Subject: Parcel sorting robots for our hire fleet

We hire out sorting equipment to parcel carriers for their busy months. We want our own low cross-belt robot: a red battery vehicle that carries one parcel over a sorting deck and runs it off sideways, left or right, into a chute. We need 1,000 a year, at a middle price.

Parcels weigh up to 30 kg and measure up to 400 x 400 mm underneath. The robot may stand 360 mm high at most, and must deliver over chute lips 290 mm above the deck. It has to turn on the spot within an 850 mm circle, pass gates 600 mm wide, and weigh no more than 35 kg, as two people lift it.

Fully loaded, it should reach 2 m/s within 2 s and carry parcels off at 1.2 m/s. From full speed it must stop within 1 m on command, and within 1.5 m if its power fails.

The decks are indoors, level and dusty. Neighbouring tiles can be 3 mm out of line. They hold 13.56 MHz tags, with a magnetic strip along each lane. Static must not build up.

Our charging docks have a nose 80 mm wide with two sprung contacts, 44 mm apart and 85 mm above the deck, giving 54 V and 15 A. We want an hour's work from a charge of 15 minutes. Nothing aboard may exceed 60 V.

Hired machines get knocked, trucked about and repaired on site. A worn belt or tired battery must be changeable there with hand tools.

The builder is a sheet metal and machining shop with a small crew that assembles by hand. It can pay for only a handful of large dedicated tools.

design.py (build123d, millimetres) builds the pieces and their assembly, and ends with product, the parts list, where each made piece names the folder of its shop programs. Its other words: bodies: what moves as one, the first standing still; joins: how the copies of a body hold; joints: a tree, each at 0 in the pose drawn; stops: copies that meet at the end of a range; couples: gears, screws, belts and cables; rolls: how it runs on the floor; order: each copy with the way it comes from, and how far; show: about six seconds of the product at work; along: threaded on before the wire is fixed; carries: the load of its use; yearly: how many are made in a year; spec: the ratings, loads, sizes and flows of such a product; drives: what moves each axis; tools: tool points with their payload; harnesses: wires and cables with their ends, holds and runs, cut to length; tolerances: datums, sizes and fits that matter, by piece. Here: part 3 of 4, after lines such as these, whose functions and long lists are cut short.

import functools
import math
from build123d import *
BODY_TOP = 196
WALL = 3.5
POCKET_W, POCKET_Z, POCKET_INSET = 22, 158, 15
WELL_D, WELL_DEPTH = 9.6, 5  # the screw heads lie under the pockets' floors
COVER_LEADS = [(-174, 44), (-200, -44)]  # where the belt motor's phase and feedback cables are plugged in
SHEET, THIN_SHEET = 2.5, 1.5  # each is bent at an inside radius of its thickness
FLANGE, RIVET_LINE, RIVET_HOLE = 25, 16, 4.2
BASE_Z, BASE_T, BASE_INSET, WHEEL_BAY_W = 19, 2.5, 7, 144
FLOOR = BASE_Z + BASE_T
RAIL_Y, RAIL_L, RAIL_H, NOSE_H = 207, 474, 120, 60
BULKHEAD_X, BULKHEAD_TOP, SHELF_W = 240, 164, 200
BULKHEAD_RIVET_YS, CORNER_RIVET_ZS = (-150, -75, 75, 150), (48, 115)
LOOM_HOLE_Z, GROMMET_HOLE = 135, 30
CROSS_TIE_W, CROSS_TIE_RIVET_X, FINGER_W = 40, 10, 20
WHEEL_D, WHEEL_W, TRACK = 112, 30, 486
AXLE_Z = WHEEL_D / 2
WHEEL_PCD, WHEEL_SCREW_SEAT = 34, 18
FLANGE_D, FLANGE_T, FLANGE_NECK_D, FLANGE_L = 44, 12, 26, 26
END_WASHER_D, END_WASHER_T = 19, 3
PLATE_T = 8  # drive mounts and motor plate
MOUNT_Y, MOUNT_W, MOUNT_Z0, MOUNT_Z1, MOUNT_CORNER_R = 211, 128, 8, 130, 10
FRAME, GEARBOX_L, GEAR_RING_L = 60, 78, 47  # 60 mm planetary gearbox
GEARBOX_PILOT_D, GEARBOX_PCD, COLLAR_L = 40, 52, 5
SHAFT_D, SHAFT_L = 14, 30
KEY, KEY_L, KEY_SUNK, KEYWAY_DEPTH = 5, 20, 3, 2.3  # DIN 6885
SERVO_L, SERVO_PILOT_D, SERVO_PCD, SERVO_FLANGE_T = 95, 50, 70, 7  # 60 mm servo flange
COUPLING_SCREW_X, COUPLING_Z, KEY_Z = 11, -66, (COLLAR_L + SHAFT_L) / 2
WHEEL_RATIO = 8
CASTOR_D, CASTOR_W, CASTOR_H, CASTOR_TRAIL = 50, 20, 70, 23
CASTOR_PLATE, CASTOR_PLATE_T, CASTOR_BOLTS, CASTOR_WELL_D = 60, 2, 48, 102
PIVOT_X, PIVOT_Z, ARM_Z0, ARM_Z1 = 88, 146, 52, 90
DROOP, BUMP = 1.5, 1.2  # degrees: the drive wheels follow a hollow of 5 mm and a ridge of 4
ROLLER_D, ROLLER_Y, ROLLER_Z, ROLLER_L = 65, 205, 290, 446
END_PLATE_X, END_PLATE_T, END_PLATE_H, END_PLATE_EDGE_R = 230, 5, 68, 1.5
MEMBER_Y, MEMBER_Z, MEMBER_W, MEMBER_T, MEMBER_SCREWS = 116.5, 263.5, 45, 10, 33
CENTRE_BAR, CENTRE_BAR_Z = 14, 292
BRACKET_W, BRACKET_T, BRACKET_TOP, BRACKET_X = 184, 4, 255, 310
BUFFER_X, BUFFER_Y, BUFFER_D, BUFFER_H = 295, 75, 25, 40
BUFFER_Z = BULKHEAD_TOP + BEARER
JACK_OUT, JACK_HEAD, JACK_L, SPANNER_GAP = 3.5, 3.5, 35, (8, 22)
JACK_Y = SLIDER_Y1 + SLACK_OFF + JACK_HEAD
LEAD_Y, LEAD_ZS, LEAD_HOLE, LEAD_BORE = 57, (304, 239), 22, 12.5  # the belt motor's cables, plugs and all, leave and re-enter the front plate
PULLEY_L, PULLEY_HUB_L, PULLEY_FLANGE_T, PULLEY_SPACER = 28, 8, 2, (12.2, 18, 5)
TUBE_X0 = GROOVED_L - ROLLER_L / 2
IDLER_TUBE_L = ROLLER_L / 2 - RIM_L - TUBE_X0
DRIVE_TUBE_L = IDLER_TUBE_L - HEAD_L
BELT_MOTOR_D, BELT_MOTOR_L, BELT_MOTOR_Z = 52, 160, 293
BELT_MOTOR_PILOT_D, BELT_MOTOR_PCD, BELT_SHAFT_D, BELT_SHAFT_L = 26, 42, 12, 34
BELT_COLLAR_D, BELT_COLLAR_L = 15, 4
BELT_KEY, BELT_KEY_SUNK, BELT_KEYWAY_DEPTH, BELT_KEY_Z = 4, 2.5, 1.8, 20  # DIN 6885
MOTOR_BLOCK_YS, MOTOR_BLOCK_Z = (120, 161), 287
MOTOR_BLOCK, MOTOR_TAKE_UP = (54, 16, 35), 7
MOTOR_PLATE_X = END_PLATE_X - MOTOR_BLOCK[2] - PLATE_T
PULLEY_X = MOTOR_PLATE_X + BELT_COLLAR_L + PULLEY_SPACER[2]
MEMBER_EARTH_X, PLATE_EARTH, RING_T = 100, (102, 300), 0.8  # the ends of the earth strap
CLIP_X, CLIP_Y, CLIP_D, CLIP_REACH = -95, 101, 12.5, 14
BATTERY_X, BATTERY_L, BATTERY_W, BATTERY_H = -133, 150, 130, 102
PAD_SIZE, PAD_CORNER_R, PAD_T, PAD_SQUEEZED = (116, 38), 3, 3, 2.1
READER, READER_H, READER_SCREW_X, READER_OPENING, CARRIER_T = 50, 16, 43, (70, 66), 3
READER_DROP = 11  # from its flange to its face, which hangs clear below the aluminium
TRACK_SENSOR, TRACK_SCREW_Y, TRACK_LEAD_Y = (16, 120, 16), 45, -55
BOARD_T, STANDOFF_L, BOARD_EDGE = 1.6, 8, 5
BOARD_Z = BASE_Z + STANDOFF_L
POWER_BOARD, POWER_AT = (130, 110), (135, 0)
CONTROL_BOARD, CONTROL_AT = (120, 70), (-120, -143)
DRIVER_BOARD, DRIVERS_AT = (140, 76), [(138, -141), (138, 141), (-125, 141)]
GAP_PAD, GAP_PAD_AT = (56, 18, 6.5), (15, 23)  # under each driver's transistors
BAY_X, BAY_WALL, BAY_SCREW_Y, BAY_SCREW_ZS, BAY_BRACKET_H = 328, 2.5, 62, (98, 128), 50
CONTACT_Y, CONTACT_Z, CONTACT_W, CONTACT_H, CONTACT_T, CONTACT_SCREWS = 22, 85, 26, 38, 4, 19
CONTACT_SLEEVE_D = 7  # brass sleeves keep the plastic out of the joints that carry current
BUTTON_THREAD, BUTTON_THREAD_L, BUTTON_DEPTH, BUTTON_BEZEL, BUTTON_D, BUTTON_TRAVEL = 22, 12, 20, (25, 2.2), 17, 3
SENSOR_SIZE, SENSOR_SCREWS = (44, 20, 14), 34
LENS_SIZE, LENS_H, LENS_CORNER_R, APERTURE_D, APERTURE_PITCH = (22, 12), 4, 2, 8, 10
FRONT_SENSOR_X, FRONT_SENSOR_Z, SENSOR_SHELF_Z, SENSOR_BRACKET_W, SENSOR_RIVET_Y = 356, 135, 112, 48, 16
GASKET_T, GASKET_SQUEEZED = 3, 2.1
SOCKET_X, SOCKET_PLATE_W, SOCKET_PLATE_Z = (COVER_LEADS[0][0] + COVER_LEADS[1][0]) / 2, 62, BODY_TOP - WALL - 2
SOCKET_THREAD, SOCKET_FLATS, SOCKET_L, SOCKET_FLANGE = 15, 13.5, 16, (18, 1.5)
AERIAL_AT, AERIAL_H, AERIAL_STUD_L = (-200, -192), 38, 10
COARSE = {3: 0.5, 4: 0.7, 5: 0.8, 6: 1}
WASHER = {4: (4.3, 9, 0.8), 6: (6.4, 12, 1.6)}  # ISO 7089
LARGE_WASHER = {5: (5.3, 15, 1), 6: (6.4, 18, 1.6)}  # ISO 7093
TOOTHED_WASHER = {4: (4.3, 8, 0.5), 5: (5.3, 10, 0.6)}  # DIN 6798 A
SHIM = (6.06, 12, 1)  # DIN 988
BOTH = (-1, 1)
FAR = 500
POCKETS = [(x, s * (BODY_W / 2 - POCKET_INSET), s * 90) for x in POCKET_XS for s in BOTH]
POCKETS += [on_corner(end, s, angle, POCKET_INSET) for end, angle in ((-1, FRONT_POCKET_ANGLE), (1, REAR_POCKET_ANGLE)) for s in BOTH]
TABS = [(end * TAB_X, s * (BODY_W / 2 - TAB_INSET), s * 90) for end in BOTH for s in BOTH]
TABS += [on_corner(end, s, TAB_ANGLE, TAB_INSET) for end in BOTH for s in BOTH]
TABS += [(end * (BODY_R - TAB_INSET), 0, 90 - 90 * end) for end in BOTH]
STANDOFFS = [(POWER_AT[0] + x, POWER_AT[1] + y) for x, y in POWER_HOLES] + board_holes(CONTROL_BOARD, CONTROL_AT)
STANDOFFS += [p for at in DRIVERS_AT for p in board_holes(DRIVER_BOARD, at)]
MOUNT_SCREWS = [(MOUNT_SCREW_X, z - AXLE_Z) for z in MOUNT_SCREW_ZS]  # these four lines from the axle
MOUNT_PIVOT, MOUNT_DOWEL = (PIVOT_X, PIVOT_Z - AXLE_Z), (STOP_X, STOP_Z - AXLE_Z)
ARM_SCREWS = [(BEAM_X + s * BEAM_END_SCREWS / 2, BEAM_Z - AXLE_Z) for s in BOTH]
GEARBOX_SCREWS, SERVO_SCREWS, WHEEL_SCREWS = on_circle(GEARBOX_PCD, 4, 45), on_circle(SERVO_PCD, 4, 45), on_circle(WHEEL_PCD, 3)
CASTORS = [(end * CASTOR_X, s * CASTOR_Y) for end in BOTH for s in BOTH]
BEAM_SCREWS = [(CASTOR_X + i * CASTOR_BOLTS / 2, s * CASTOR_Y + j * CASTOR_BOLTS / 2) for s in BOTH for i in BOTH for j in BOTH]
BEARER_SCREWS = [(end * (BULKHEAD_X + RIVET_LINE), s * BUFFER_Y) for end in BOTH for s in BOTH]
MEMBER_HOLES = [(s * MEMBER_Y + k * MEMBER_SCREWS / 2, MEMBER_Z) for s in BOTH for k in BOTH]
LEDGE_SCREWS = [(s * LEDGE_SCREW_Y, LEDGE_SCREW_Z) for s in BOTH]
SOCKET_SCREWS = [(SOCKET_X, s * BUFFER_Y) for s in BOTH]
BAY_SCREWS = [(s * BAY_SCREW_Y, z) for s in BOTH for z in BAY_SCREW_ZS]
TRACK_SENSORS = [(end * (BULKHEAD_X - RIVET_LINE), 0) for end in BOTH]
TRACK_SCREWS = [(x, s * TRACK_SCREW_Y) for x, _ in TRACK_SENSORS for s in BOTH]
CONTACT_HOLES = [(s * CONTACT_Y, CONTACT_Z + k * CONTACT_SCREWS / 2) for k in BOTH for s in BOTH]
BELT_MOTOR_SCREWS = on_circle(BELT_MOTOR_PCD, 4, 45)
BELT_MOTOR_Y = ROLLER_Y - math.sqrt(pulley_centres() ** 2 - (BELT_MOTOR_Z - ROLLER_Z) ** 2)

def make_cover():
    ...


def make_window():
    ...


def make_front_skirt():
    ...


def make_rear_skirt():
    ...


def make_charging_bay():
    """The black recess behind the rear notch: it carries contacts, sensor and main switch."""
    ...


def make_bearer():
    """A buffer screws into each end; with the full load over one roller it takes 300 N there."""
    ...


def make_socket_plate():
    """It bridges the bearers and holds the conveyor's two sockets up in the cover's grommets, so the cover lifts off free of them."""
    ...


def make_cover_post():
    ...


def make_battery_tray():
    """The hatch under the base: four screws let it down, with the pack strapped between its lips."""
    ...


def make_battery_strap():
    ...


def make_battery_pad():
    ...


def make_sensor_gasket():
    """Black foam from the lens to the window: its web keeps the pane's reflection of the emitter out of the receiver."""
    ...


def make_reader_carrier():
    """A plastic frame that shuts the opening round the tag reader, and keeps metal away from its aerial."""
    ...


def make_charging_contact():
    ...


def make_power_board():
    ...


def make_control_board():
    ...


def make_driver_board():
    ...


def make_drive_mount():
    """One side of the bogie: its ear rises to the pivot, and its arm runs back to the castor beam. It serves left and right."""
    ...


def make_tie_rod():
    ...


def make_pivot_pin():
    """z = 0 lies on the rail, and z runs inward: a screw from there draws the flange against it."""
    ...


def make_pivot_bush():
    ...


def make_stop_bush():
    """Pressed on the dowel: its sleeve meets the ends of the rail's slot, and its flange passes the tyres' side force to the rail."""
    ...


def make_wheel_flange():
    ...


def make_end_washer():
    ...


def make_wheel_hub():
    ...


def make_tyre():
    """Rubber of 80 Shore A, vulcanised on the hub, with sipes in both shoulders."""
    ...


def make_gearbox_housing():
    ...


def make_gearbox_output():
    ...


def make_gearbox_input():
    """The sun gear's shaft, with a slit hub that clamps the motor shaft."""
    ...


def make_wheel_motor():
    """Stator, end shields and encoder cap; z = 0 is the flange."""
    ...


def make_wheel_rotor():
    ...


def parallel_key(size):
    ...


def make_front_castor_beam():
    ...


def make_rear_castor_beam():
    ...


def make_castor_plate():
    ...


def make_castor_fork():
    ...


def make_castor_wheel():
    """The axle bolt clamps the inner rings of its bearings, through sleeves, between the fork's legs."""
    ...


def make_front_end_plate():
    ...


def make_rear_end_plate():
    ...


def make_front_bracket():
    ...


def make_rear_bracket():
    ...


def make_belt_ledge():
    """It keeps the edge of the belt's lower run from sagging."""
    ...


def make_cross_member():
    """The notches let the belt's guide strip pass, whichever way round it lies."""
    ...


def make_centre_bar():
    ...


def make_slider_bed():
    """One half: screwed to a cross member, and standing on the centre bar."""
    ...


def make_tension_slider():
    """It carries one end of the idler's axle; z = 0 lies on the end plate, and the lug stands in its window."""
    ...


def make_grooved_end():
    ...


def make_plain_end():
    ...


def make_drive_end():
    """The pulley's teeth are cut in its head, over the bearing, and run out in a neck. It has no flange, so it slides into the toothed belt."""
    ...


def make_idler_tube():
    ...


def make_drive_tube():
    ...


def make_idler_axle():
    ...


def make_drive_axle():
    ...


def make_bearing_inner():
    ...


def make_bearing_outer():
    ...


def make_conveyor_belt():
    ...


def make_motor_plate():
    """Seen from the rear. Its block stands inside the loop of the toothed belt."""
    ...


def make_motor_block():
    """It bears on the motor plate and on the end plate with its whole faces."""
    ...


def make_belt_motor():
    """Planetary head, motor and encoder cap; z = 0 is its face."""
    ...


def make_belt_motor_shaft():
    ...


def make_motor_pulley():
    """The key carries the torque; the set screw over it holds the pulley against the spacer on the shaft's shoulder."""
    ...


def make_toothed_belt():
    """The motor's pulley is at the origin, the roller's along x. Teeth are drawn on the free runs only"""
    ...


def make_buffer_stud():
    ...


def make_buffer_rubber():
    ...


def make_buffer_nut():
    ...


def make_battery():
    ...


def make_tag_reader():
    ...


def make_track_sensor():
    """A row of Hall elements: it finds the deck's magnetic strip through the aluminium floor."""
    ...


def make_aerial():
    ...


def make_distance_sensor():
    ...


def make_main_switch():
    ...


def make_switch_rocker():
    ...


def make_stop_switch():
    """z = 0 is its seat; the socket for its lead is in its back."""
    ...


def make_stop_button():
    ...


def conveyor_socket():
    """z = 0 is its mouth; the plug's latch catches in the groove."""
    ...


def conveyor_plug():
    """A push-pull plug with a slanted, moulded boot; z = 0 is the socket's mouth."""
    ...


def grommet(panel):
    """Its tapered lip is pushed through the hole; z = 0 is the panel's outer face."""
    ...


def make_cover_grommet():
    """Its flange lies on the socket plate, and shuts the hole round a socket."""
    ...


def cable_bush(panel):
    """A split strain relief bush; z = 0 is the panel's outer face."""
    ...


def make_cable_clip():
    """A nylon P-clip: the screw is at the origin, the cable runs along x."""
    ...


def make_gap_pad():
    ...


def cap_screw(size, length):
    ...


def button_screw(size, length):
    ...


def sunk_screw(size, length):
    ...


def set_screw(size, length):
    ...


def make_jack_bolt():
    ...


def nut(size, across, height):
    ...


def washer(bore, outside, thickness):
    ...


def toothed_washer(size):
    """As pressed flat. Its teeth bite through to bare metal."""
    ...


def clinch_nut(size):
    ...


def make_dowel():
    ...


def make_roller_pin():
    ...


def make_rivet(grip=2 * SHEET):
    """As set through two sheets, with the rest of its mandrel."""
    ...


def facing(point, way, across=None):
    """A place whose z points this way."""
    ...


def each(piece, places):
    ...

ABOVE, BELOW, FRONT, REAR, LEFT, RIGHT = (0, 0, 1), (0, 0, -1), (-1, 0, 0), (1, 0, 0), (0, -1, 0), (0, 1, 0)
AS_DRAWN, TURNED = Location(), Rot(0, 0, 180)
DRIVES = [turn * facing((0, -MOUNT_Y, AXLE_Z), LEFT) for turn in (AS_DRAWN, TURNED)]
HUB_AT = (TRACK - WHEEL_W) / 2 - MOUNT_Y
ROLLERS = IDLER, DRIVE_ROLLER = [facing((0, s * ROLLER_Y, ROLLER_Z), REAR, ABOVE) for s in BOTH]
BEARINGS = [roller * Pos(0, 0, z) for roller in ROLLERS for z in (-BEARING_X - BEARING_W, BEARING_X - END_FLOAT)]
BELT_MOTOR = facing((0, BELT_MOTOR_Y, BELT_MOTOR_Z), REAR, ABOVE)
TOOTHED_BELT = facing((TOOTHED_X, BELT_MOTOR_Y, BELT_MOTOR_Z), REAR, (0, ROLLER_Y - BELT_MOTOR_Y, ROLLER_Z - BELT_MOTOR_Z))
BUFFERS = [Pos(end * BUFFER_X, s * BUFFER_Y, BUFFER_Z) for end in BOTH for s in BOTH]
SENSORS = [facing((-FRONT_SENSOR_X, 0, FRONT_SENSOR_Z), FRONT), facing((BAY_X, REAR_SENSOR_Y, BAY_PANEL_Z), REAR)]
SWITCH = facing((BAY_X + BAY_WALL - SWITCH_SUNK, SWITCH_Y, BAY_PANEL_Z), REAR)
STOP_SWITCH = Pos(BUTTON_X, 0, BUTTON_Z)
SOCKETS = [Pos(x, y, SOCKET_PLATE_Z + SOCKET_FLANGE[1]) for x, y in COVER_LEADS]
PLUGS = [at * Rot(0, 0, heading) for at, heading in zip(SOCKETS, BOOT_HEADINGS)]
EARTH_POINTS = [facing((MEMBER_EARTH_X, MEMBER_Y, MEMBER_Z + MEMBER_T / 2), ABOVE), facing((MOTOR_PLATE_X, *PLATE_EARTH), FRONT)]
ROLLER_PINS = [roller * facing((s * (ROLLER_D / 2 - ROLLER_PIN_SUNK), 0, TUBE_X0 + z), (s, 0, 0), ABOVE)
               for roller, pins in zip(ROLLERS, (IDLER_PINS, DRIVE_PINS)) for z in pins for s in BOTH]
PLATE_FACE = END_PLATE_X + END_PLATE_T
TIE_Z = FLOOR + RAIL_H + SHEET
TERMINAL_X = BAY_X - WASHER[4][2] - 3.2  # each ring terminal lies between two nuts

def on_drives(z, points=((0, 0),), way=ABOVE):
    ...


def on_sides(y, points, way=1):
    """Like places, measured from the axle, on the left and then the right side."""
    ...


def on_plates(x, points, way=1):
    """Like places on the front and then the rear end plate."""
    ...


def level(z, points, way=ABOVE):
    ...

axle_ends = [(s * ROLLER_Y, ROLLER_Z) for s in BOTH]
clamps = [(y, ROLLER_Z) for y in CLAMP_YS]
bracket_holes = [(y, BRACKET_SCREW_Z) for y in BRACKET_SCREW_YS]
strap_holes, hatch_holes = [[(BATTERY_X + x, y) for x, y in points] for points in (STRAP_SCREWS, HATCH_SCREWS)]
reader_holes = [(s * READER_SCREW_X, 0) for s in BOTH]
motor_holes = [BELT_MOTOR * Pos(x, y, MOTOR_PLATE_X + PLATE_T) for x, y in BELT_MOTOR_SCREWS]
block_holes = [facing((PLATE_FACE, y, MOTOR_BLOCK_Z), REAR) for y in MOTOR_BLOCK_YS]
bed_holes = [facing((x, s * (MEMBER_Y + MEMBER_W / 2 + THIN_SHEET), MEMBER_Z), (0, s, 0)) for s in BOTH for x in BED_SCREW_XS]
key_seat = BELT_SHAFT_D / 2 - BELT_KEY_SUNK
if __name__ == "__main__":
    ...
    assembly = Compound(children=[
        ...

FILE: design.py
        *each(make_rivet(), [facing((end * (BULKHEAD_X - RIVET_LINE), s * RAIL_Y, z), (0, s, 0)) for s in BOTH for end in BOTH for z in CORNER_RIVET_ZS]),  # Corner rivet
        *each(make_rivet(), level(TIE_Z, [(i * CROSS_TIE_RIVET_X, s * (RAIL_Y - RIVET_LINE)) for s in BOTH for i in BOTH])),  # Tie rivet
        *each(make_rivet(), [facing((SHEET - BULKHEAD_X, s * SENSOR_RIVET_Y, SENSOR_SHELF_Z - RIVET_LINE), REAR) for s in BOTH]),  # Sensor rivet
        *each(make_rivet(), [facing((BULKHEAD_X - SHEET, y, z), FRONT) for y, z in BAY_SCREWS]),  # Bay rivet
        *each(clinch_nut(4), level(FLOOR, TABS)),  # Skirt nut
        *each(clinch_nut(4), level(BASE_Z, reader_holes, BELOW)),  # Reader nut
        *each(clinch_nut(4), [facing((BAY_X - SHEET, y, z), FRONT) for y, z in BAY_SCREWS]),  # Bay nut
        *each(clinch_nut(5), level(BASE_Z - SHEET, strap_holes, BELOW)),  # Strap nut
        *each(clinch_nut(5), level(FLOOR, hatch_holes)),  # Hatch nut
        *each(clinch_nut(5), level(BULKHEAD_TOP - SHEET, BEARER_SCREWS, BELOW)),  # Bearer nut
        *each(washer(3, RIVET_HOLE, STANDOFF_L), level(BASE_Z, STANDOFFS)),  # Standoff
        *each(grommet(SHEET), on_plates(BULKHEAD_X, [(0, LOOM_HOLE_Z)])),  # Bulkhead grommet
        Pos(0, 0, CASTOR_H) * TURNED * make_front_castor_beam(),  # Front castor beam-1
        Pos(0, 0, CASTOR_H) * make_rear_castor_beam(),  # Rear castor beam-1
        *each(button_screw(5, 12), on_sides(RAIL_Y, [(-x, z) for x, z in ARM_SCREWS])),  # Nose screw
        *each(button_screw(5, 20), on_sides(MOUNT_Y + PLATE_T, ARM_SCREWS)),  # Arm screw
        *each(make_castor_plate(), level(CASTOR_H, CASTORS)),  # Castor plate
        *each(make_castor_fork(), [at * TURNED for at in level(CASTOR_H, CASTORS)]),  # Castor fork
        *each(make_castor_wheel(), [at * TURNED for at in level(CASTOR_H, CASTORS)]),  # Castor wheel
        *each(button_screw(6, 10), level(CASTOR_H - CASTOR_PLATE_T, [(end * x, y) for end in BOTH for x, y in BEAM_SCREWS], BELOW)),  # Castor screw
        *each(make_pivot_pin(), on_sides(RAIL_Y, [MOUNT_PIVOT], -1)),  # Pivot pin
        *each(washer(*LARGE_WASHER[6]), on_sides(RAIL_Y - SHEET, [MOUNT_PIVOT], -1)),  # Pivot washer
        *each(cap_screw(6, 16), on_sides(RAIL_Y - SHEET - LARGE_WASHER[6][2], [MOUNT_PIVOT], -1)),  # Pivot screw
        *each(make_drive_mount(), [facing((0, y, AXLE_Z), LEFT) for y in (-MOUNT_Y, MOUNT_Y + PLATE_T)]),  # Drive mount
        *each(make_pivot_bush(), on_sides(MOUNT_Y, [MOUNT_PIVOT], -1)),  # Pivot bush
        *each(make_tie_rod(), [facing((x, MOUNT_Y, AXLE_Z + z), LEFT) for x, z in MOUNT_SCREWS]),  # Tie rod
        *each(make_dowel(), on_sides(MOUNT_Y + PLATE_T, [MOUNT_DOWEL], -1)),  # Dowel
        *each(make_stop_bush(), on_sides(MOUNT_Y, [MOUNT_DOWEL], -1)),  # Stop bush
        *each(cap_screw(6, 20), on_sides(MOUNT_Y + PLATE_T, MOUNT_SCREWS)),  # Mount screw
        *each(make_gearbox_housing(), DRIVES),  # Gearbox housing
        *each(make_gearbox_output(), DRIVES),  # Gearbox output
        *each(make_gearbox_input(), DRIVES),  # Gearbox input
        *each(cap_screw(4, 12), on_drives(COUPLING_Z, [(COUPLING_SCREW_X, 5)], RIGHT)),  # Coupling screw
        *each(cap_screw(5, 16), on_drives(PLATE_T, GEARBOX_SCREWS)),  # Gearbox screw
        *each(make_wheel_motor(), on_drives(-GEARBOX_L)),  # Wheel motor
        *each(make_wheel_rotor(), on_drives(-GEARBOX_L)),  # Wheel rotor
        *each(cap_screw(5, 16), on_drives(-GEARBOX_L - SERVO_FLANGE_T, SERVO_SCREWS, BELOW)),  # Servo screw
        *each(parallel_key(KEY), [drive * facing((SHAFT_D / 2 - KEY_SUNK, 0, KEY_Z), REAR, ABOVE) for drive in DRIVES]),  # Wheel key
        *each(make_wheel_flange(), on_drives(COLLAR_L)),  # Wheel flange
        *each(make_end_washer(), on_drives(COLLAR_L + FLANGE_L)),  # End washer
        *each(button_screw(5, 12), on_drives(COLLAR_L + FLANGE_L + END_WASHER_T)),  # End screw
        *each(make_wheel_hub(), on_drives(HUB_AT)),  # Wheel hub
        *each(make_tyre(), on_drives(HUB_AT)),  # Tyre
        *each(cap_screw(5, 16), on_drives(HUB_AT + WHEEL_SCREW_SEAT, WHEEL_SCREWS)),  # Wheel screw
        Pos(BATTERY_X, 0, BASE_Z - SHEET) * make_battery_tray(),  # Battery tray-1
        Pos(BATTERY_X, 0, BASE_Z) * make_battery(),  # Battery-1
        Pos(BATTERY_X, 0, BASE_Z + BATTERY_H + PAD_SQUEEZED - PAD_T) * make_battery_pad(),  # Battery pad-1
        Pos(BATTERY_X, 0, BASE_Z) * make_battery_strap(),  # Battery strap-1
        *each(button_screw(5, 8), level(BASE_Z + SHEET, strap_holes)),  # Strap screw
        *each(button_screw(5, 8), level(BASE_Z - SHEET, hatch_holes, BELOW)),  # Hatch screw
        Pos(0, 0, FLOOR) * make_reader_carrier(),  # Reader carrier-1
        Pos(0, 0, FLOOR + CARRIER_T - READER_DROP) * make_tag_reader(),  # Tag reader-1
        *each(button_screw(4, 12), level(FLOOR + CARRIER_T + 3, reader_holes)),  # Reader screw
        *each(make_track_sensor(), level(FLOOR + SHEET, TRACK_SENSORS)),  # Track sensor
        *each(button_screw(4, 12), level(BASE_Z, TRACK_SCREWS, BELOW)),  # Track screw
        Pos(*POWER_AT, BOARD_Z) * make_power_board(),  # Power board-1
        Pos(*CONTROL_AT, BOARD_Z) * make_control_board(),  # Control board-1
        *each(make_driver_board(), level(BOARD_Z, DRIVERS_AT)),  # Driver board
        *each(make_gap_pad(), [at * Pos(*GAP_PAD_AT) for at in level(FLOOR, DRIVERS_AT)]),  # Gap pad
        *each(button_screw(3, 6), level(BOARD_Z + BOARD_T, STANDOFFS)),  # Board screw
        make_charging_bay(),  # Charging bay-1
        *each(button_screw(4, 8), [facing((BAY_X + BAY_WALL, y, z), REAR) for y, z in BAY_SCREWS]),  # Bay screw

        *each(make_charging_contact(), [facing((BAY_X + BAY_WALL, s * CONTACT_Y, CONTACT_Z), REAR) for s in BOTH]),  # Charging contact
        *each(washer(4.3, CONTACT_SLEEVE_D, BAY_WALL), [facing((BAY_X, y, z), REAR) for y, z in CONTACT_HOLES]),  # Contact sleeve
        *each(sunk_screw(4, 12), [facing((BAY_X + BAY_WALL + CONTACT_T, y, z), REAR) for y, z in CONTACT_HOLES[:2]]),  # Contact screw
        *each(sunk_screw(4, 16), [facing((BAY_X + BAY_WALL + CONTACT_T, y, z), REAR) for y, z in CONTACT_HOLES[2:]]),  # Terminal screw
        *each(washer(*WASHER[4]), [facing((BAY_X, y, z), FRONT) for y, z in CONTACT_HOLES]),  # Contact washer
        *each(nut(4, 7, 3.2), [facing((BAY_X - WASHER[4][2], y, z), FRONT) for y, z in CONTACT_HOLES]),  # Contact nut
        *each(nut(4, 7, 3.2), [facing((TERMINAL_X - RING_T, y, z), FRONT) for y, z in CONTACT_HOLES[2:]]),  # Terminal nut
        *each(make_distance_sensor(), SENSORS),  # Distance sensor
        *each(button_screw(3, 10), [at * Pos(s * SENSOR_SCREWS / 2, 0, SHEET) for at in SENSORS for s in BOTH]),  # Sensor screw
        SENSORS[0] * Pos(0, 0, LENS_H - (GASKET_T - GASKET_SQUEEZED) / 2) * make_sensor_gasket(),  # Sensor gasket-1
        Pos(*AERIAL_AT, FLOOR + RAIL_H) * make_aerial(),  # Aerial-1
        facing((*AERIAL_AT, FLOOR + RAIL_H - SHEET), BELOW) * nut(6, 10, 5.2),  # Aerial nut-1
        SWITCH * make_main_switch(),  # Main switch-1
        SWITCH * make_switch_rocker(),  # Switch rocker-1
        *each(make_cover_post(), level(FLOOR, POCKETS)),  # Cover post
        *each(button_screw(4, 12), level(BASE_Z, POCKETS, BELOW)),  # Post screw
        make_front_skirt(),  # Front skirt-1
        make_rear_skirt(),  # Rear skirt-1
        *each(button_screw(4, 10), level(BASE_Z - WALL, TABS, BELOW)),  # Skirt screw
        make_cover(),  # Cover-1
        make_window(),  # Window-1
        *each(make_cover_grommet(), level(BODY_TOP - WALL, COVER_LEADS, BELOW)),  # Cover grommet
        STOP_SWITCH * make_stop_switch(),  # Stop switch-1
        STOP_SWITCH * make_stop_button(),  # Stop button-1
        STOP_SWITCH * facing((0, 0, -WALL), BELOW, RIGHT) * nut(BUTTON_THREAD, 25, 3),  # Stop nut-1
        *each(washer(*WASHER[4]), level(POCKET_Z - WELL_DEPTH, POCKETS)),  # Cover washer
        *each(button_screw(4, 12), level(POCKET_Z - WELL_DEPTH + WASHER[4][2], POCKETS)),  # Cover screw
        *each(make_bearer(), level(BULKHEAD_TOP, [(0, s * BUFFER_Y) for s in BOTH])),  # Bearer
        *each(cap_screw(5, 20), level(BUFFER_Z, BEARER_SCREWS)),  # Bearer screw
        make_socket_plate(),  # Socket plate-1
        *each(button_screw(4, 10), level(BUFFER_Z + THIN_SHEET, SOCKET_SCREWS)),  # Socket screw
        SOCKETS[0] * conveyor_socket(),  # Phase socket-1
        SOCKETS[1] * conveyor_socket(),  # Feedback socket-1
        *each(nut(SOCKET_THREAD, 18, 2.5), level(SOCKET_PLATE_Z - THIN_SHEET, COVER_LEADS, BELOW)),  # Socket nut
        PLUGS[0] * conveyor_plug(),  # Phase plug-1
        PLUGS[1] * conveyor_plug(),  # Feedback plug-1
        *each(make_buffer_stud(), BUFFERS),  # Buffer stud
        *each(make_buffer_rubber(), BUFFERS),  # Buffer rubber
        *each(make_buffer_nut(), BUFFERS),  # Buffer top
        *each(washer(*WASHER[6]), [at * Pos(0, 0, BUFFER_H + BRACKET_T) for at in BUFFERS]),  # Foot washer
        *each(cap_screw(6, 12), [at * Pos(0, 0, BUFFER_H + BRACKET_T + WASHER[6][2]) for at in BUFFERS]),  # Foot screw
        facing((-PLATE_FACE, 0, 0), REAR) * make_front_end_plate(),  # Front end plate-1
        facing((END_PLATE_X, 0, 0), REAR) * make_rear_end_plate(),  # Rear end plate-1
        TURNED * make_front_bracket(),  # Front bracket-1
        make_rear_bracket(),  # Rear bracket-1
        *each(make_belt_ledge(), (TURNED, AS_DRAWN)),  # Belt ledge
        *each(cap_screw(4, 16), on_plates(PLATE_FACE + BRACKET_T, bracket_holes)),  # Bracket screw
        *each(nut(4, 7, 3.2), on_plates(END_PLATE_X - THIN_SHEET, bracket_holes, -1)),  # Bracket nut
        *each(button_screw(4, 12), on_plates(PLATE_FACE, LEDGE_SCREWS)),  # Ledge screw
        *each(nut(4, 7, 3.2), on_plates(END_PLATE_X - THIN_SHEET, LEDGE_SCREWS, -1)),  # Ledge nut
        *each(make_cross_member(), [turn * Pos(0, MEMBER_Y, MEMBER_Z) for turn in (TURNED, AS_DRAWN)]),  # Cross member
        *each(toothed_washer(5), on_plates(PLATE_FACE, MEMBER_HOLES)),  # Member washer
        *each(cap_screw(5, 16), on_plates(PLATE_FACE + TOOTHED_WASHER[5][2], MEMBER_HOLES)),  # Member screw
        Pos(0, 0, CENTRE_BAR_Z) * make_centre_bar(),  # Centre bar-1
        *each(cap_screw(6, 20), on_plates(PLATE_FACE, [(0, CENTRE_BAR_Z)])),  # Centre screw
        *each(make_slider_bed(), (TURNED, AS_DRAWN)),  # Slider bed
        *each(toothed_washer(4), bed_holes),  # Bed washer
        *each(button_screw(4, 10), [at * Pos(0, 0, TOOTHED_WASHER[4][2]) for at in bed_holes]),  # Bed screw
        *each(toothed_washer(4), EARTH_POINTS),  # Earth washer
        *each(button_screw(4, 8), [at * Pos(0, 0, TOOTHED_WASHER[4][2] + RING_T) for at in EARTH_POINTS]),  # Earth screw
        *each(make_tension_slider(), on_plates(END_PLATE_X, [(0, ROLLER_Z)])),  # Tension slider
        *each(make_jack_bolt(), [facing((end * (END_PLATE_X + JACK_OUT), JACK_Y - JACK_HEAD, ROLLER_Z), RIGHT) for end in BOTH]),  # Jack bolt
        *each(washer(*SHIM), on_plates(PLATE_FACE, clamps)),  # Clamp washer
        *each(cap_screw(6, 12), on_plates(PLATE_FACE + SHIM[2], clamps)),  # Clamp screw
        *each(washer(*WASHER[6]), on_plates(PLATE_FACE, axle_ends)),  # Axle washer
        *each(cap_screw(6, 16), on_plates(PLATE_FACE + WASHER[6][2], axle_ends)),  # Axle screw
        IDLER * make_idler_axle(),  # Idler axle-1
        DRIVE_ROLLER * make_drive_axle(),  # Drive axle-1
        *each(make_bearing_inner(), BEARINGS),  # Bearing inner
        *each(make_bearing_outer(), BEARINGS),  # Bearing outer
        IDLER * Pos(0, 0, TUBE_X0) * make_idler_tube(),  # Idler tube-1
        DRIVE_ROLLER * Pos(0, 0, TUBE_X0) * make_drive_tube(),  # Drive tube-1
        *each(make_grooved_end(), [roller * facing((0, 0, TUBE_X0), BELOW) for roller in ROLLERS]),  # Grooved end
        IDLER * Pos(0, 0, TUBE_X0 + IDLER_TUBE_L) * make_plain_end(),  # Plain end-1
        DRIVE_ROLLER * Pos(0, 0, TUBE_X0 + DRIVE_TUBE_L) * make_drive_end(),  # Drive end-1
        *each(make_roller_pin(), ROLLER_PINS),  # Roller pin
        facing((MOTOR_PLATE_X, 0, 0), REAR) * make_motor_plate(),  # Motor plate-1
        facing((END_PLATE_X - MOTOR_BLOCK[2] / 2, sum(MOTOR_BLOCK_YS) / 2, MOTOR_BLOCK_Z), REAR) * make_motor_block(),  # Motor block-1
        *each(washer(*LARGE_WASHER[5]), block_holes),  # Block washer
        *each(button_screw(5, 16), [at * Pos(0, 0, LARGE_WASHER[5][2]) for at in block_holes]),  # Block screw
        *each(cap_screw(5, 16), [facing((MOTOR_PLATE_X, y, MOTOR_BLOCK_Z), FRONT) for y in MOTOR_BLOCK_YS]),  # Motor plate screw
        BELT_MOTOR * Pos(0, 0, MOTOR_PLATE_X) * make_belt_motor(),  # Belt motor-1
        BELT_MOTOR * Pos(0, 0, MOTOR_PLATE_X) * make_belt_motor_shaft(),  # Belt motor shaft-1
        *each(cap_screw(4, 16), motor_holes),  # Motor screw
        BELT_MOTOR * Pos(0, 0, MOTOR_PLATE_X + BELT_COLLAR_L) * washer(*PULLEY_SPACER),  # Pulley spacer-1
        BELT_MOTOR * Pos(0, 0, PULLEY_X) * make_motor_pulley(),  # Motor pulley-1
        BELT_MOTOR * facing((key_seat, 0, MOTOR_PLATE_X + BELT_KEY_Z), REAR, ABOVE) * parallel_key(BELT_KEY),  # Pulley key-1
        BELT_MOTOR * facing((key_seat + BELT_KEY + 5, 0, PULLEY_X + PULLEY_HUB_L / 2), REAR) * set_screw(4, 5),  # Set screw-1
        TOOTHED_BELT * make_toothed_belt(),  # Toothed belt-1
        Pos(0, 0, ROLLER_Z) * make_conveyor_belt(),  # Conveyor belt-1
        Pos(CLIP_X, CLIP_Y, MEMBER_Z + MEMBER_T / 2) * make_cable_clip(),  # Cable clip-1
        Pos(CLIP_X, CLIP_Y, MEMBER_Z + MEMBER_T / 2 + 2.4) * button_screw(4, 10),  # Clip screw-1
        facing((-PLATE_FACE, LEAD_Y, LEAD_ZS[0]), FRONT) * cable_bush(END_PLATE_T),  # Upper cable bush-1
        facing((-PLATE_FACE - BRACKET_T, LEAD_Y, LEAD_ZS[1]), FRONT) * cable_bush(BRACKET_T + END_PLATE_T + THIN_SHEET),  # Lower cable bush-1
    ])


# The product


def made(material, finish, *names, **more):
    return {name: {"folder": name.lower().replace(" ", "_"), "material": material, "finish": finish, **more} for name in names}


def bought(label, *names, **more):
    return {name: {"bought": label, **more} for name in names}


def thread(size, start, end, male=False, pitch=None):
    return {"male": male, "d": size, "pitch": pitch or COARSE[size], "from": start, "to": end}


def tapped(size, points, z0, z1):
    return [thread(size, (x, y, z0), (x, y, z1)) for x, y in points]


def copies(name, count, batch=1):
    """The names of so many copies: the first lot of that many, or a later one."""
    return [f"{name}-{count * (batch - 1) + k + 1}" for k in range(count)]


def put(names, way=None, travel=40):
    step = {"put": [names] if isinstance(names, str) else names}
    return {**step, "from": way, "travel": travel} if way else step


def opposite(way):
    return tuple(-v for v in way)


SERVO = "brushless servo motor 60 mm, 48 V 200 W, 3000 rpm, 0.64 N m, 5 V Hall sensors and 2500-line encoder with RS422 line driver"
GEARBOX = "planetary gearbox 60 mm, 8:1, 18 N m, two output ball bearings, sealed"
GEAR_MOTOR = "brushless planetary gear motor 52 mm, 48 V 200 W, 5:1, 600 rpm, 3 N m, keyed shaft, 5 V Hall sensors and encoder with RS422 line driver"
CASTOR = "swivel castor, top plate 60 x 60, 50 x 20 rubber on two sealed ball bearings, 40 kg at 4 km/h and 25 kg at 8 km/h, antistatic"
BUFFER = "rubber buffer mount 25 x 40 M6, stud 12 mm and tapped hole"
ROCKER = "round rocker switch, hole 20, on-off, 6 A 250 V"
STOP_BUTTON = "panel push button 22 mm, latching, two normally closed gold contacts, short body with JST XH socket"
SOCKET = {"material": "brass", "finish": "nickel", "grams": 11, "threads": [thread(SOCKET_THREAD, (0, 0, -SOCKET_FLANGE[1]), (0, 0, -SOCKET_L), male=True, pitch=1)]}
BLACK = "blackened steel"

PIECES = {
    **made("PC-ABS", "#d42e10 plastic", "Cover"),
    **made("PC-ABS", "#262827 plastic", "Front skirt", "Rear skirt"),
    **made("PC-ABS V0", "#161616 plastic", "Charging bay"),
    **made("PC", "#3a3835 plastic", "Window"),  # smoked, clear to infrared
    **made("ABS", "black plastic", "Reader carrier"),
    **made("aluminium 5052-H32", "aluminium", "Base plate", "Left side rail", "Right side rail", "Bulkhead", "Cross tie", "Bay bracket", "Sensor bracket",
           "Battery tray", "Battery strap", "Front bracket", "Rear bracket", "Belt ledge", "Slider bed", "Socket plate"),
    **made("aluminium 6061-T6", "aluminium", "Cover post", "Tie rod", "Front castor beam", "Rear castor beam", "Drive mount", "Wheel hub", "Front end plate",
           "Rear end plate", "Cross member", "Centre bar", "Idler tube", "Drive tube", "Grooved end", "Plain end", "Drive end", "Motor plate", "Motor block", "Bearer"),
    **made("aluminium 7075-T6", "aluminium", "Idler axle", "Drive axle"),
    **made("steel C45", BLACK, "Wheel flange", "Pivot pin"),
    **made("mild steel S235", BLACK, "End washer", "Tension slider"),
    **made("rubber NR", "black rubber", "Tyre"),  # antistatic, filled with carbon black
    **made("foam", "black foam", "Battery pad", "Sensor gasket"),
    **made("acetal (POM)", "black plastic", "Stop bush"),
    **made("copper", "nickel", "Charging contact"),
    **made("FR4", "green", "Power board", "Control board", "Driver board"),
    **bought(SERVO, "Wheel motor", material="aluminium", finish="black paint", grams=720),
    **bought(SERVO, "Wheel rotor", material="steel", finish="steel", grams=280),
    **bought(GEARBOX, "Gearbox housing", material="steel", finish="aluminium", grams=640,
             threads=tapped(5, GEARBOX_SCREWS, 0, -10) + tapped(5, SERVO_SCREWS, -GEARBOX_L, 12 - GEARBOX_L)),
    **bought(GEARBOX, "Gearbox output", material="steel", finish="steel", grams=180, threads=tapped(5, [(0, 0)], SHAFT_L, SHAFT_L - 12.5)),
    **bought(GEARBOX, "Gearbox input", material="steel", finish="steel", grams=80,
             threads=[thread(4, (COUPLING_SCREW_X, -0.75, COUPLING_Z), (COUPLING_SCREW_X, -11, COUPLING_Z))]),
    **bought(GEAR_MOTOR, "Belt motor", material="steel", finish="black paint", grams=1300, threads=tapped(4, BELT_MOTOR_SCREWS, 0, -10)),
    **bought(GEAR_MOTOR, "Belt motor shaft", material="steel", finish="steel", grams=100),
    **bought("timing pulley HTD 5M, 18 teeth, 15 mm belt, bore 12 with keyway", "Motor pulley", material="aluminium 6061", finish="aluminium", grams=31,
             threads=[thread(4, (BELT_SHAFT_D / 2, 0, PULLEY_HUB_L / 2), (BELT_SHAFT_D / 2 + 6, 0, PULLEY_HUB_L / 2))]),
    **bought("timing belt round-tooth 5 mm, 15 wide, endless, 425 long, 85 teeth", "Toothed belt", material="rubber", finish="black rubber", grams=22, flexible=True),
    **bought("endless conveyor belt 450 x 1022 x 2.5, length within 0.5%, two polyester plies, 8 N/mm at 1%, antistatic diamond face, K6 guide strip", "Conveyor belt",
             material="rubber", finish="#e9e8e2 plastic", grams=1100, flexible=True),
    **bought("BEARING 6002", "Bearing inner", "Bearing outer"),
    **bought(CASTOR, "Castor plate", material="zinc steel", finish="zinc steel", grams=86),
    **bought(CASTOR, "Castor fork", material="zinc steel", finish="zinc steel", grams=93),
    **bought(CASTOR, "Castor wheel", material="rubber", finish="black rubber", grams=43),
    **bought("flanged composite bush 12 x 14 x 9, flange 20", "Pivot bush", material="steel", finish="steel", grams=4),
    **bought("large or penny washer ISO7093 M6, 18 x 1.6, zinc steel", "Pivot washer", material="steel", finish="zinc steel", grams=2.8),
    **bought("large or penny washer ISO7093 M5, 15 x 1, zinc steel", "Block washer", material="steel", finish="zinc steel", grams=1.2),
    **bought(BUFFER, "Buffer stud", material="zinc steel", finish=BLACK, grams=10, threads=[thread(6, (0, 0, 0), (0, 0, -12), male=True)]),
    **bought(BUFFER, "Buffer rubber", material="rubber, 70 shore a", finish="black rubber", grams=20),
    **bought(BUFFER, "Buffer top", material="zinc steel", finish=BLACK, grams=8, threads=tapped(6, [(0, 0)], BUFFER_H, BUFFER_H - 9)),
    **bought("parallel key DIN6885 A 5 x 5 x 20, steel C45", "Wheel key", material="steel C45", finish="bright steel", grams=3.7),
    **bought("parallel key DIN6885 A 4 x 4 x 20, steel C45", "Pulley key", material="steel C45", finish="bright steel", grams=2.4),
    **bought("lithium-titanate battery pack 20S, 46 V 2.9 Ah, 40 A, with BMS protection, 20 A fuse and thermistor", "Battery", material="ABS", finish="#27508f plastic", grams=3200),
    **bought("RFID tag reader 13.56 MHz, 5 V 0.5 W, UART", "Tag reader", material="ABS", finish="dark grey plastic", grams=45),
    **bought("magnetic track sensor, 120 mm, 1 mm resolution, 12 V 0.5 W, RS485", "Track sensor", material="ABS", finish="dark grey plastic", grams=50,
             threads=tapped(4, [(0, s * TRACK_SCREW_Y) for s in BOTH], 0, 9)),
    **bought("infrared time-of-flight distance sensor, 0.1 to 4 m, 5 V 0.4 W, I2C", "Distance sensor", material="PC", finish="black plastic", grams=12,
             threads=tapped(3, [(s * SENSOR_SCREWS / 2, 0) for s in BOTH], 0, -8)),
    **bought("868 MHz stub aerial, M6 stud, with coax lead and U.FL plug", "Aerial", material="ABS", finish="black plastic", grams=9,
             threads=[thread(6, (0, 0, 0), (0, 0, -AERIAL_STUD_L), male=True)]),
    **bought(ROCKER, "Main switch", material="pa6", finish="black plastic", grams=4.1),
    **bought(ROCKER, "Switch rocker", material="pc", finish="black plastic", grams=1.6),
    **bought(STOP_BUTTON, "Stop switch", material="aluminium", finish="black paint", grams=14,
             threads=[thread(BUTTON_THREAD, (0, 0, 0), (0, 0, -BUTTON_THREAD_L), male=True, pitch=1)]),
    **bought(STOP_BUTTON, "Stop button", material="aluminium", finish="black paint", grams=2),
    **bought("panel nut M22 x 1, 25 across flats", "Stop nut", material="brass", finish="nickel", grams=4, threads=[thread(BUTTON_THREAD, (0, 0, 0), (0, 0, 3), pitch=1)]),
    **bought("push-pull panel socket M15 x 1, 4 pins, 250 V 10 A, with lead", "Phase socket", **SOCKET),
    **bought("push-pull panel socket M15 x 1, 10 pins, 60 V 2 A, with lead", "Feedback socket", **SOCKET),
    **bought("panel nut M15 x 1, 18 across flats", "Socket nut", material="brass", finish="nickel", grams=2, threads=[thread(SOCKET_THREAD, (0, 0, 0), (0, 0, 2.5), pitch=1)]),
    **bought("push-pull plug, 4 pins, 250 V 10 A, moulded 45 degree boot", "Phase plug", material="pa6", finish="black plastic", grams=6),
    **bought("push-pull plug, 10 pins, 60 V 2 A, moulded 45 degree boot", "Feedback plug", material="pa6", finish="black plastic", grams=6),
    **bought("self-adhesive silicone thermal gap pad 56 x 18 x 6.5, 3 W/mK", "Gap pad", material="silicone", finish="grey rubber", grams=17),
    **bought("rubber grommet for a 30 mm hole, bore 22, 2.5 mm panel", "Bulkhead grommet", material="rubber", finish="black rubber", grams=3.5),
    **bought("rubber grommet for a 30 mm hole, bore 22, 3.5 mm panel", "Cover grommet", material="rubber", finish="black rubber", grams=3.9),
    **bought("nylon strain relief bush, 22 mm hole, 5 mm panel", "Upper cable bush", material="pa6", finish="black plastic", grams=1.4, flexible=True),
    **bought("nylon strain relief bush, 22 mm hole, 10.5 mm panel", "Lower cable bush", material="pa6", finish="black plastic", grams=1.9, flexible=True),
    **bought("nylon P-clip 12.5 mm, 10 wide, M4, black", "Cable clip", material="pa6", finish="black plastic", grams=1, flexible=True),
    **bought("blind rivet 4 x 10, dome, aluminium, grip 5 to 6.5", "Floor rivet", "Corner rivet", "Tie rivet", "Sensor rivet", "Bay rivet",
             material="aluminium AlMg3.5", finish="aluminium", grams=0.8, set=True),
    **bought("CLINCH M4", "Skirt nut", "Reader nut", "Bay nut"),
    **bought("CLINCH M5", "Strap nut", "Hatch nut", "Bearer nut"),
    **bought("STANDOFF M3x8", "Standoff"),
    **bought("ISO2338 6x16", "Dowel"),
    **bought("slotted spring pin ISO 8752 3 x 10, heavy duty, 6.32 kN", "Roller pin", material="spring steel", finish="oiled spring steel", grams=0.33),
    **bought("ISO4762 M4x12", "Coupling screw", finish=BLACK),
    **bought("ISO4762 M4x16", "Bracket screw", "Motor screw", finish=BLACK),
    **bought("ISO4762 M5x16", "Gearbox screw", "Servo screw", "Wheel screw", "Member screw", "Motor plate screw", finish=BLACK),
    **bought("ISO4762 M5x20", "Bearer screw", finish=BLACK),
    **bought("ISO4762 M6x12", "Clamp screw", "Foot screw", finish=BLACK),
    **bought("ISO4762 M6x16", "Pivot screw", "Axle screw", finish=BLACK),
    **bought("ISO4762 M6x20", "Centre screw", "Mount screw", finish=BLACK),
    **bought("ISO7380 M3x6", "Board screw"),
    **bought("ISO7380 M3x10", "Sensor screw", finish=BLACK),
    **bought("ISO7380 M4x8", "Bay screw", "Earth screw"),
    **bought("ISO7380 M4x10", "Skirt screw", "Bed screw", "Clip screw", "Socket screw"),
    **bought("ISO7380 M4x12", "Post screw", "Cover screw", "Reader screw"),
    **bought("ISO7380 M4x12", "Ledge screw", finish="zinc steel"),
    **bought("ISO7380 M4x12", "Track screw", finish="stainless steel"),
    **bought("ISO7380 M5x8", "Strap screw", "Hatch screw"),
    **bought("ISO7380 M5x12", "End screw", "Nose screw"),
    **bought("ISO7380 M5x16", "Block screw", finish="zinc steel"),
    **bought("ISO7380 M5x20", "Arm screw"),
    **bought("ISO7380 M6x10", "Castor screw"),
    **bought("ISO10642 M4x12", "Contact screw", finish="brass"),
    **bought("ISO10642 M4x16", "Terminal screw", finish="brass"),
    **bought("ISO4017 M5x35", "Jack bolt", finish=BLACK),
    **bought("ISO4026 M4x5", "Set screw"),
    **bought("ISO4032 M4", "Contact nut", "Terminal nut", finish="brass"),
    **bought("ISO4032 M6", "Aerial nut"),
    **bought("ISO4032 M4", "Bracket nut", "Ledge nut"),
    **bought("ISO7089 M4", "Cover washer"),
    **bought("ISO7089 M4", "Contact washer", finish="brass"),
    **bought("ISO7089 M6", "Foot washer", "Axle washer"),
    **bought("toothed lock washer DIN 6798 A M4, zinc plated", "Bed washer", "Earth washer", material="spring steel", finish="zinc steel", grams=0.13),
    **bought("toothed lock washer DIN 6798 A M5, black zinc plated", "Member washer", material="spring steel", finish=BLACK, grams=0.25),
    **bought("spacer sleeve 12 x 5, bore 12.2, outside 18, aluminium", "Pulley spacer", material="aluminium", finish="aluminium", grams=1.9),
    **bought("shim ring 6 x 12 x 1, steel, DIN 988", "Clamp washer", material="steel", finish="steel", grams=0.7),
    **bought("brass spacer sleeve M4 x 2.5, bore 4.3, outside 7", "Contact sleeve", material="brass", finish="brass", grams=0.5),
}

SIDES = [(1, "left", LEFT), (2, "right", RIGHT)]
ENDS = [(1, "front", FRONT), (2, "rear", REAR)]
ROLLER_PIECES = [("Idler axle-1", "Idler tube-1", "Grooved end-1", "Plain end-1"), ("Drive axle-1", "Drive tube-1", "Grooved end-2", "Drive end-1")]
END_PINS = {cap: copies("Roller pin", 2, k) for k, cap in enumerate(("Grooved end-1", "Grooved end-2", "Drive end-1"), 1)}

BODIES = {
    "chassis": [],  # with the conveyor's frame, which gives a few mm on its buffers, and its sliders, clamped once set
    "bogie": [
        *[f"{name}-{k}" for name in ("Drive mount", "Pivot bush", "Dowel", "Stop bush", "Tie rod", "Gearbox housing", "Wheel motor") for k in (1, 2)],
        *copies("Mount screw", 4), *copies("Arm screw", 4), *copies("Gearbox screw", 8), *copies("Servo screw", 8),
        "Rear castor beam-1", *copies("Castor plate", 2, 2), *copies("Castor screw", 8, 2),
    ],
    "idler": [*ROLLER_PIECES[0][1:], *copies("Bearing outer", 2), *copies("Roller pin", 2)],
    "drive roller": [*ROLLER_PIECES[1][1:], *copies("Bearing outer", 2, 2), *copies("Roller pin", 6)[2:]],
    "belt motor": ["Belt motor shaft-1", "Pulley spacer-1", "Motor pulley-1", "Pulley key-1", "Set screw-1"],
    "rocker": ["Switch rocker-1"],
    "stop button": ["Stop button-1"],
}
JOINTS = [
    {"name": "bogie", "type": "hinge", "on": "chassis", "moves": "bogie", "at": (PIVOT_X, 0, PIVOT_Z), "axis": LEFT, "range": (-BUMP, DROOP),
     "holds_by": "load"},  # the floor sets it: 0 on the level, toward DROOP with the drive wheels in a hollow
    {"name": "belt", "type": "hinge", "on": "chassis", "moves": "drive roller", "at": (0, ROLLER_Y, ROLLER_Z), "axis": REAR},
    {"name": "idler", "type": "hinge", "on": "chassis", "moves": "idler", "at": (0, -ROLLER_Y, ROLLER_Z), "axis": REAR},
    {"name": "belt motor", "type": "hinge", "on": "chassis", "moves": "belt motor", "at": (MOTOR_PLATE_X, BELT_MOTOR_Y, BELT_MOTOR_Z), "axis": REAR},
    {"name": "main switch", "type": "hinge", "on": "chassis", "moves": "rocker", "at": tuple(SWITCH.position), "axis": LEFT, "range": (0, 20),
     "holds_by": ["Main switch-1", "Switch rocker-1"]},
    {"name": "stop button", "type": "slide", "on": "chassis", "moves": "stop button", "at": tuple(STOP_SWITCH.position), "axis": BELOW, "range": (0, BUTTON_TRAVEL),
     "holds_by": ["Stop switch-1", "Stop button-1"]},
]
COUPLES = [
    {"follows": "belt motor", "drive": "belt", "between": ["Motor pulley-1", "Drive end-1"], "belt": "Toothed belt-1"},
    {"follows": "idler", "drive": "belt", "between": ["Idler tube-1", "Drive tube-1"], "belt": "Conveyor belt-1"},
]
JOINS = [
    *[(name, "Base plate-1", "press") for name in copies("Skirt nut", 10) + copies("Reader nut", 2) + copies("Hatch nut", 4) + copies("Standoff", len(STANDOFFS))],
    *[(name, "Battery tray-1", "press") for name in copies("Strap nut", 2)],
    *[(name, "Base plate-1", "glue") for name in copies("Gap pad", 3)],
    ("Window-1", "Cover-1", "glue"),
    ("Battery pad-1", "Battery strap-1", "glue"),
    ("Sensor gasket-1", "Distance sensor-1", "glue"),
    ("Main switch-1", "Charging bay-1", "snap"),
    *[(f"{name} plug-1", f"{name} socket-1", "snap") for name in ("Phase", "Feedback")],
    ("Upper cable bush-1", "Front end plate-1", "snap"),
    ("Lower cable bush-1", "Belt ledge-1", "snap"),
]
STOPS = [{"joint": "bogie", "at": angle, "between": ["Stop bush-1", "Left side rail-1"]} for angle in (-BUMP, DROOP)]

for k, side, out in SIDES:
    BODIES[f"{side} wheel"] = [f"{name}-{k}" for name in ("Gearbox output", "Wheel key", "Wheel flange", "End washer", "End screw", "Wheel hub", "Tyre")] + copies("Wheel screw", 3, k)
    BODIES[f"{side} rotor"] = [f"{name}-{k}" for name in ("Wheel rotor", "Gearbox input", "Coupling screw")]
    for name, y in ((f"{side} wheel", TRACK / 2), (f"{side} rotor", MOUNT_Y - GEARBOX_L)):
        JOINTS.append({"name": name, "type": "hinge", "on": "bogie", "moves": name, "at": (0, out[1] * y, AXLE_Z), "axis": LEFT})
    COUPLES.append({"follows": f"{side} rotor", "drive": f"{side} wheel", "ratio": WHEEL_RATIO, "between": [f"Gearbox input-{k}", f"Gearbox output-{k}"], "unit": True})
    JOINS += [(f"Tyre-{k}", f"Wheel hub-{k}", "overmould"), (f"Gearbox input-{k}", f"Wheel rotor-{k}", "clamp")]
    JOINS += [(f"{name}-{k}", f"Drive mount-{k}", "press") for name in ("Dowel", "Pivot bush")] + [(f"Stop bush-{k}", f"Dowel-{k}", "press")]
    JOINS += [(name, f"Bay bracket-{k}", "press") for name in copies("Bay nut", 2, k)]

for k, carrier in enumerate(("chassis", "bogie"), 1):
    for n in (2 * k - 1, 2 * k):
        x, y = CASTORS[n - 1]
        BODIES[f"swivel {n}"], BODIES[f"castor {n}"] = [f"Castor fork-{n}"], [f"Castor wheel-{n}"]
        JOINTS.append({"name": f"swivel {n}", "type": "hinge", "on": carrier, "moves": f"swivel {n}", "at": (x, y, CASTOR_H), "axis": ABOVE})
        JOINTS.append({"name": f"castor {n}", "type": "hinge", "on": f"swivel {n}", "moves": f"castor {n}", "at": (x + CASTOR_TRAIL, y, CASTOR_D / 2), "axis": LEFT})
        JOINS.append((f"Bearer nut-{n}", f"Bulkhead-{k}", "press"))

for k, (_, tube, *caps) in enumerate(ROLLER_PIECES):
    for n, cap in enumerate(caps, 2 * k + 1):
        JOINS += [(cap, tube, "press"), (f"Bearing outer-{n}", cap, "press")]
        JOINS += [(pin, cap, "press") for pin in END_PINS.get(cap, [])]


def castor_steps(k, end, out):
    """The beam slides in from its end of the robot, and its castors come up through their wells."""
    screw = ("Nose screw", "Arm screw")[k - 1]
    return [
        put(f"{end.title()} castor beam-1", out, 140),
        *[put(copies(screw, 2, n), way) for n, _, way in SIDES],
        *[put([f"Castor plate-{n}", f"Castor fork-{n}", f"Castor wheel-{n}"], BELOW, 80) for n in (2 * k - 1, 2 * k)],
        put(copies("Castor screw", 8, k), BELOW, 15),
    ]


def rail_steps(k, side, out):
    pivot = [put(f"Pivot pin-{k}", out), put(f"Pivot washer-{k}", opposite(out)), put(f"Pivot screw-{k}", opposite(out))]
    return [
        {"group": f"{side} rail", "steps": [put(f"{side.title()} side rail-1"), *pivot]},
        {"put": [f"@{side} rail"], "path": [(0, 0, 4), (0, 80 * out[1], 0)]},
        put(copies("Corner rivet", 4, k), out, 60),
    ]


def drive_steps(k, side, out):
    inward = opposite(out)
    gearbox = [put([f"Gearbox housing-{k}", f"Gearbox output-{k}", f"Gearbox input-{k}"]), put(f"Wheel key-{k}", (-out[1], 0, 0))]
    drive = [
        put(f"Drive mount-{k}"),
        put([f"Dowel-{k}", f"Pivot bush-{k}"], inward),
        put(f"Stop bush-{k}", inward),
        {"group": f"{side} gearbox", "steps": gearbox},
        put(f"@{side} gearbox", inward, 60),
        put(copies("Gearbox screw", 4, k), out),
        put([f"Wheel motor-{k}", f"Wheel rotor-{k}"], inward, 60),
        put(copies("Servo screw", 4, k), inward, 120),
        put(f"Coupling screw-{k}", ABOVE, 90),
        put(f"Wheel flange-{k}", out),
        put(f"End washer-{k}", out),
        put(f"End screw-{k}", out),
    ]
    wheel = [put(f"Wheel hub-{k}"), put(f"Tyre-{k}", out)]  # the tyre is vulcanised in place, not slid on
    rods = [put(copies("Tie rod", 2), inward, FAR)] if k == 1 else []  # through both rails, before the second drive shuts them in
    return [
        {"group": f"{side} drive", "steps": drive}, put(f"@{side} drive", out, 240), *rods, put(copies("Mount screw", 2, k), out, 60),
        {"group": f"{side} wheel", "steps": wheel}, put(f"@{side} wheel", out), put(copies("Wheel screw", 3, k), out),
    ]


def roller_steps(k):
    """Each bearing is pressed into its end first, so no pressing force passes through the balls."""
    axle, tube, *caps = ROLLER_PIECES[k]
    front, rear = [
        [{"group": f"roller end {n}", "steps": [put(cap), put([f"Bearing inner-{n}", f"Bearing outer-{n}"], opposite(out))]}, put(f"@roller end {n}", out, 80)]
        for n, (cap, out) in enumerate(zip(caps, (FRONT, REAR)), 2 * k + 1)
    ]
    pins = [put(pin, way) for cap in caps for pin, way in zip(END_PINS.get(cap, []), (BELOW, ABOVE))]  # drilled through tube and spigot together
    return [put(tube), *front, put(axle, REAR, FAR), *rear, *pins]


def foot_steps(k, end, out):
    """An end plate with its bracket, ledge and tension slider."""
    inward = opposite(out)
    return [
        put(f"{end.title()} end plate-1"),
        put(f"{end.title()} bracket-1", out),
        put(f"Belt ledge-{k}", inward),
        put(copies("Bracket screw", 4, k) + copies("Ledge screw", 2, k), out, 100),
        put(copies("Bracket nut", 4, k) + copies("Ledge nut", 2, k), inward),
        {"group": f"{end} slider", "steps": [put(f"Tension slider-{k}"), put(f"Jack bolt-{k}", RIGHT)]},
        put(f"@{end} slider", inward, 60),
        put(f"Clamp washer-{2 * k - 1}", out, 100),
        put(f"Clamp screw-{2 * k - 1}", out, 100),
    ]

CONVEYOR_STEPS = [
    *foot_steps(*ENDS[1]),
    put([*copies("Cross member", 2), "Centre bar-1"], FRONT),
    put(copies("Member washer", 4, 2), REAR, 100),
    put([*copies("Member screw", 4, 2), "Centre screw-2"], REAR, 100),
    {"group": "belt drive", "steps": [
        put("Motor plate-1"),
        put(["Belt motor-1", "Belt motor shaft-1"], FRONT, 60),
        put(copies("Motor screw", 4), REAR, 60),
        put("Pulley spacer-1", REAR),
        put("Pulley key-1", ABOVE),
        put("Motor pulley-1", REAR),
        put("Set screw-1", ABOVE),
        put("Motor block-1", REAR),
        put(copies("Motor plate screw", 2), FRONT, 200),
        put("Toothed belt-1", REAR),
    ]},
    put("@belt drive", FRONT, FAR),
    put(copies("Block washer", 2), REAR, 100),
    put(copies("Block screw", 2), REAR, 100),  # tightened once the roller is in and the toothed belt is drawn taut
    {"group": "drive roller", "steps": roller_steps(1)},
    put("@drive roller", FRONT, FAR),
    *[put(f"{name}-{k}", way, 80) for k, way in ((1, ABOVE), (2, FRONT)) for name in ("Earth washer", "Earth screw")],
    put("Cable clip-1", ABOVE, 80),
    put("Clip screw-1", ABOVE, 80),
    put(copies("Slider bed", 2), ABOVE, 80),
    *[put(copies(name, 3), LEFT, 120) for name in ("Bed washer", "Bed screw")],
    *[put(copies(name, 3, 2), RIGHT, 20) for name in ("Bed washer", "Bed screw")],
    {"group": "idler", "steps": roller_steps(0)},
    put("@idler", FRONT, FAR),
    put(copies("Axle washer", 2, 2), REAR, 100),
    put(copies("Axle screw", 2, 2), REAR, 100),
    put("Conveyor belt-1", FRONT, FAR),  # with the idler slacked right off
    {"group": "front plate", "steps": foot_steps(*ENDS[0])},
    put("@front plate", FRONT, 60),
    put(copies("Member washer", 4), FRONT, 100),
    put([*copies("Member screw", 4), "Centre screw-1", *copies("Axle washer", 2)], FRONT, 100),
    put(copies("Axle screw", 2), FRONT, 100),
    # The inner clamp screws go in once the belt is tensioned: with the idler slacked off, the jack bolts stand over their holes
    *[put(f"{name}-{2 * k}", out, 100) for k, _, out in ENDS for name in ("Clamp washer", "Clamp screw")],
    put(["Upper cable bush-1", "Lower cable bush-1"], FRONT, 100),
]

ORDER = [
    put("Base plate-1"),
    put(copies("Skirt nut", 10) + copies("Hatch nut", 4), ABOVE),
    put(copies("Reader nut", 2) + copies("Standoff", len(STANDOFFS)), BELOW),
    {"group": "front bulkhead", "steps": [
        put("Bulkhead-1"),
        put(copies("Bearer nut", 2), BELOW),
        put("Bulkhead grommet-1", FRONT),
        put("Sensor bracket-1", FRONT, 100),
        put(copies("Sensor rivet", 2), REAR, 100),
        {"put": ["Distance sensor-1"], "path": [(8, 0, 0), (0, 0, 80)]},
        put([*copies("Sensor screw", 2), "Sensor gasket-1"], FRONT),
    ]},
    put("@front bulkhead", ABOVE, 150),
    {"group": "rear bulkhead", "steps": [
        put("Bulkhead-2"),
        put(copies("Bearer nut", 2, 2), BELOW),
        put("Bulkhead grommet-2", REAR),
        put(copies("Bay bracket", 2), REAR, 100),
        put(copies("Bay nut", 4), FRONT, 10),
        put(copies("Bay rivet", 4), FRONT),
    ]},
    put("@rear bulkhead", ABOVE, 150),
    put("Reader carrier-1", ABOVE, 200),
    put("Tag reader-1", ABOVE, 200),
    put(copies("Reader screw", 2), ABOVE, 200),
    *[step for side in SIDES for step in rail_steps(*side)],
    put(copies("Floor rivet", 20), BELOW),
    put("Aerial-1", ABOVE),
    {"put": ["Aerial nut-1"], "path": [(0, 0, -15), (0, 40, 0), (0, 0, 100)]},
    *[step for side in SIDES for step in drive_steps(*side)],
    *[step for end in ENDS for step in castor_steps(*end)],
    {"group": "charging bay", "steps": [
        put("Charging bay-1"),
        put(copies("Charging contact", 2), REAR),
        put(copies("Contact screw", 2) + copies("Terminal screw", 2), REAR, 60),
        put(copies("Contact sleeve", 4), FRONT),
        put(copies("Contact washer", 4), FRONT),
        put(copies("Contact nut", 4), FRONT),
        put(copies("Terminal nut", 2), FRONT),
        put("Distance sensor-2", FRONT),
        put(copies("Sensor screw", 2, 2), REAR, 60),
        put(["Main switch-1", "Switch rocker-1"], REAR, 60),
    ]},
    put("@charging bay", REAR, 80),
    put(copies("Bay screw", 4), REAR, 60),
    put(copies("Track sensor", 2), ABOVE, 200),
    put(copies("Track screw", 4), BELOW),
    put(copies("Gap pad", 3), ABOVE, 200),
    put(["Power board-1", "Control board-1", *copies("Driver board", 3)], ABOVE, 200),
    put(copies("Board screw", len(STANDOFFS)), ABOVE, 200),
    put("Cross tie-1", ABOVE, 80),
    put(copies("Tie rivet", 4), ABOVE, 80),
    put(copies("Bearer", 2), ABOVE),
    put(copies("Bearer screw", 4), ABOVE),
    {"group": "sockets", "steps": [put("Socket plate-1"), put(["Phase socket-1", "Feedback socket-1"], ABOVE), put(copies("Socket nut", 2), BELOW)]},
    put("@sockets", ABOVE),
    put(copies("Socket screw", 2), ABOVE),
    *[put([f"Buffer stud-{k}", f"Buffer rubber-{k}", f"Buffer top-{k}"], ABOVE) for k in (1, 2, 3, 4)],
    put(copies("Cover post", 8), ABOVE, 200),
    put(copies("Post screw", 8), BELOW),
    put(["Front skirt-1", "Rear skirt-1"], BELOW, 150),
    put(copies("Skirt screw", 10), BELOW),
    {"group": "cover", "steps": [
        put("Cover-1"),
        put("Window-1", FRONT, 120),
        put(copies("Cover grommet", 2), BELOW, 150),
        put(["Stop switch-1", "Stop button-1"], ABOVE),
        put("Stop nut-1", BELOW, 150),
    ]},
    {"put": ["@cover"], "path": [(-2, 0, 0), (0, 0, 200)]},  # let down a little ahead of its place, then pushed back onto the sensor's gasket
    put(copies("Cover washer", 8), ABOVE, 100),
    put(copies("Cover screw", 8), ABOVE, 100),
    {"group": "conveyor", "steps": CONVEYOR_STEPS},
    put("@conveyor", ABOVE, 60),
    put(copies("Foot washer", 4), ABOVE, 120),
    put(copies("Foot screw", 4), ABOVE, 120),
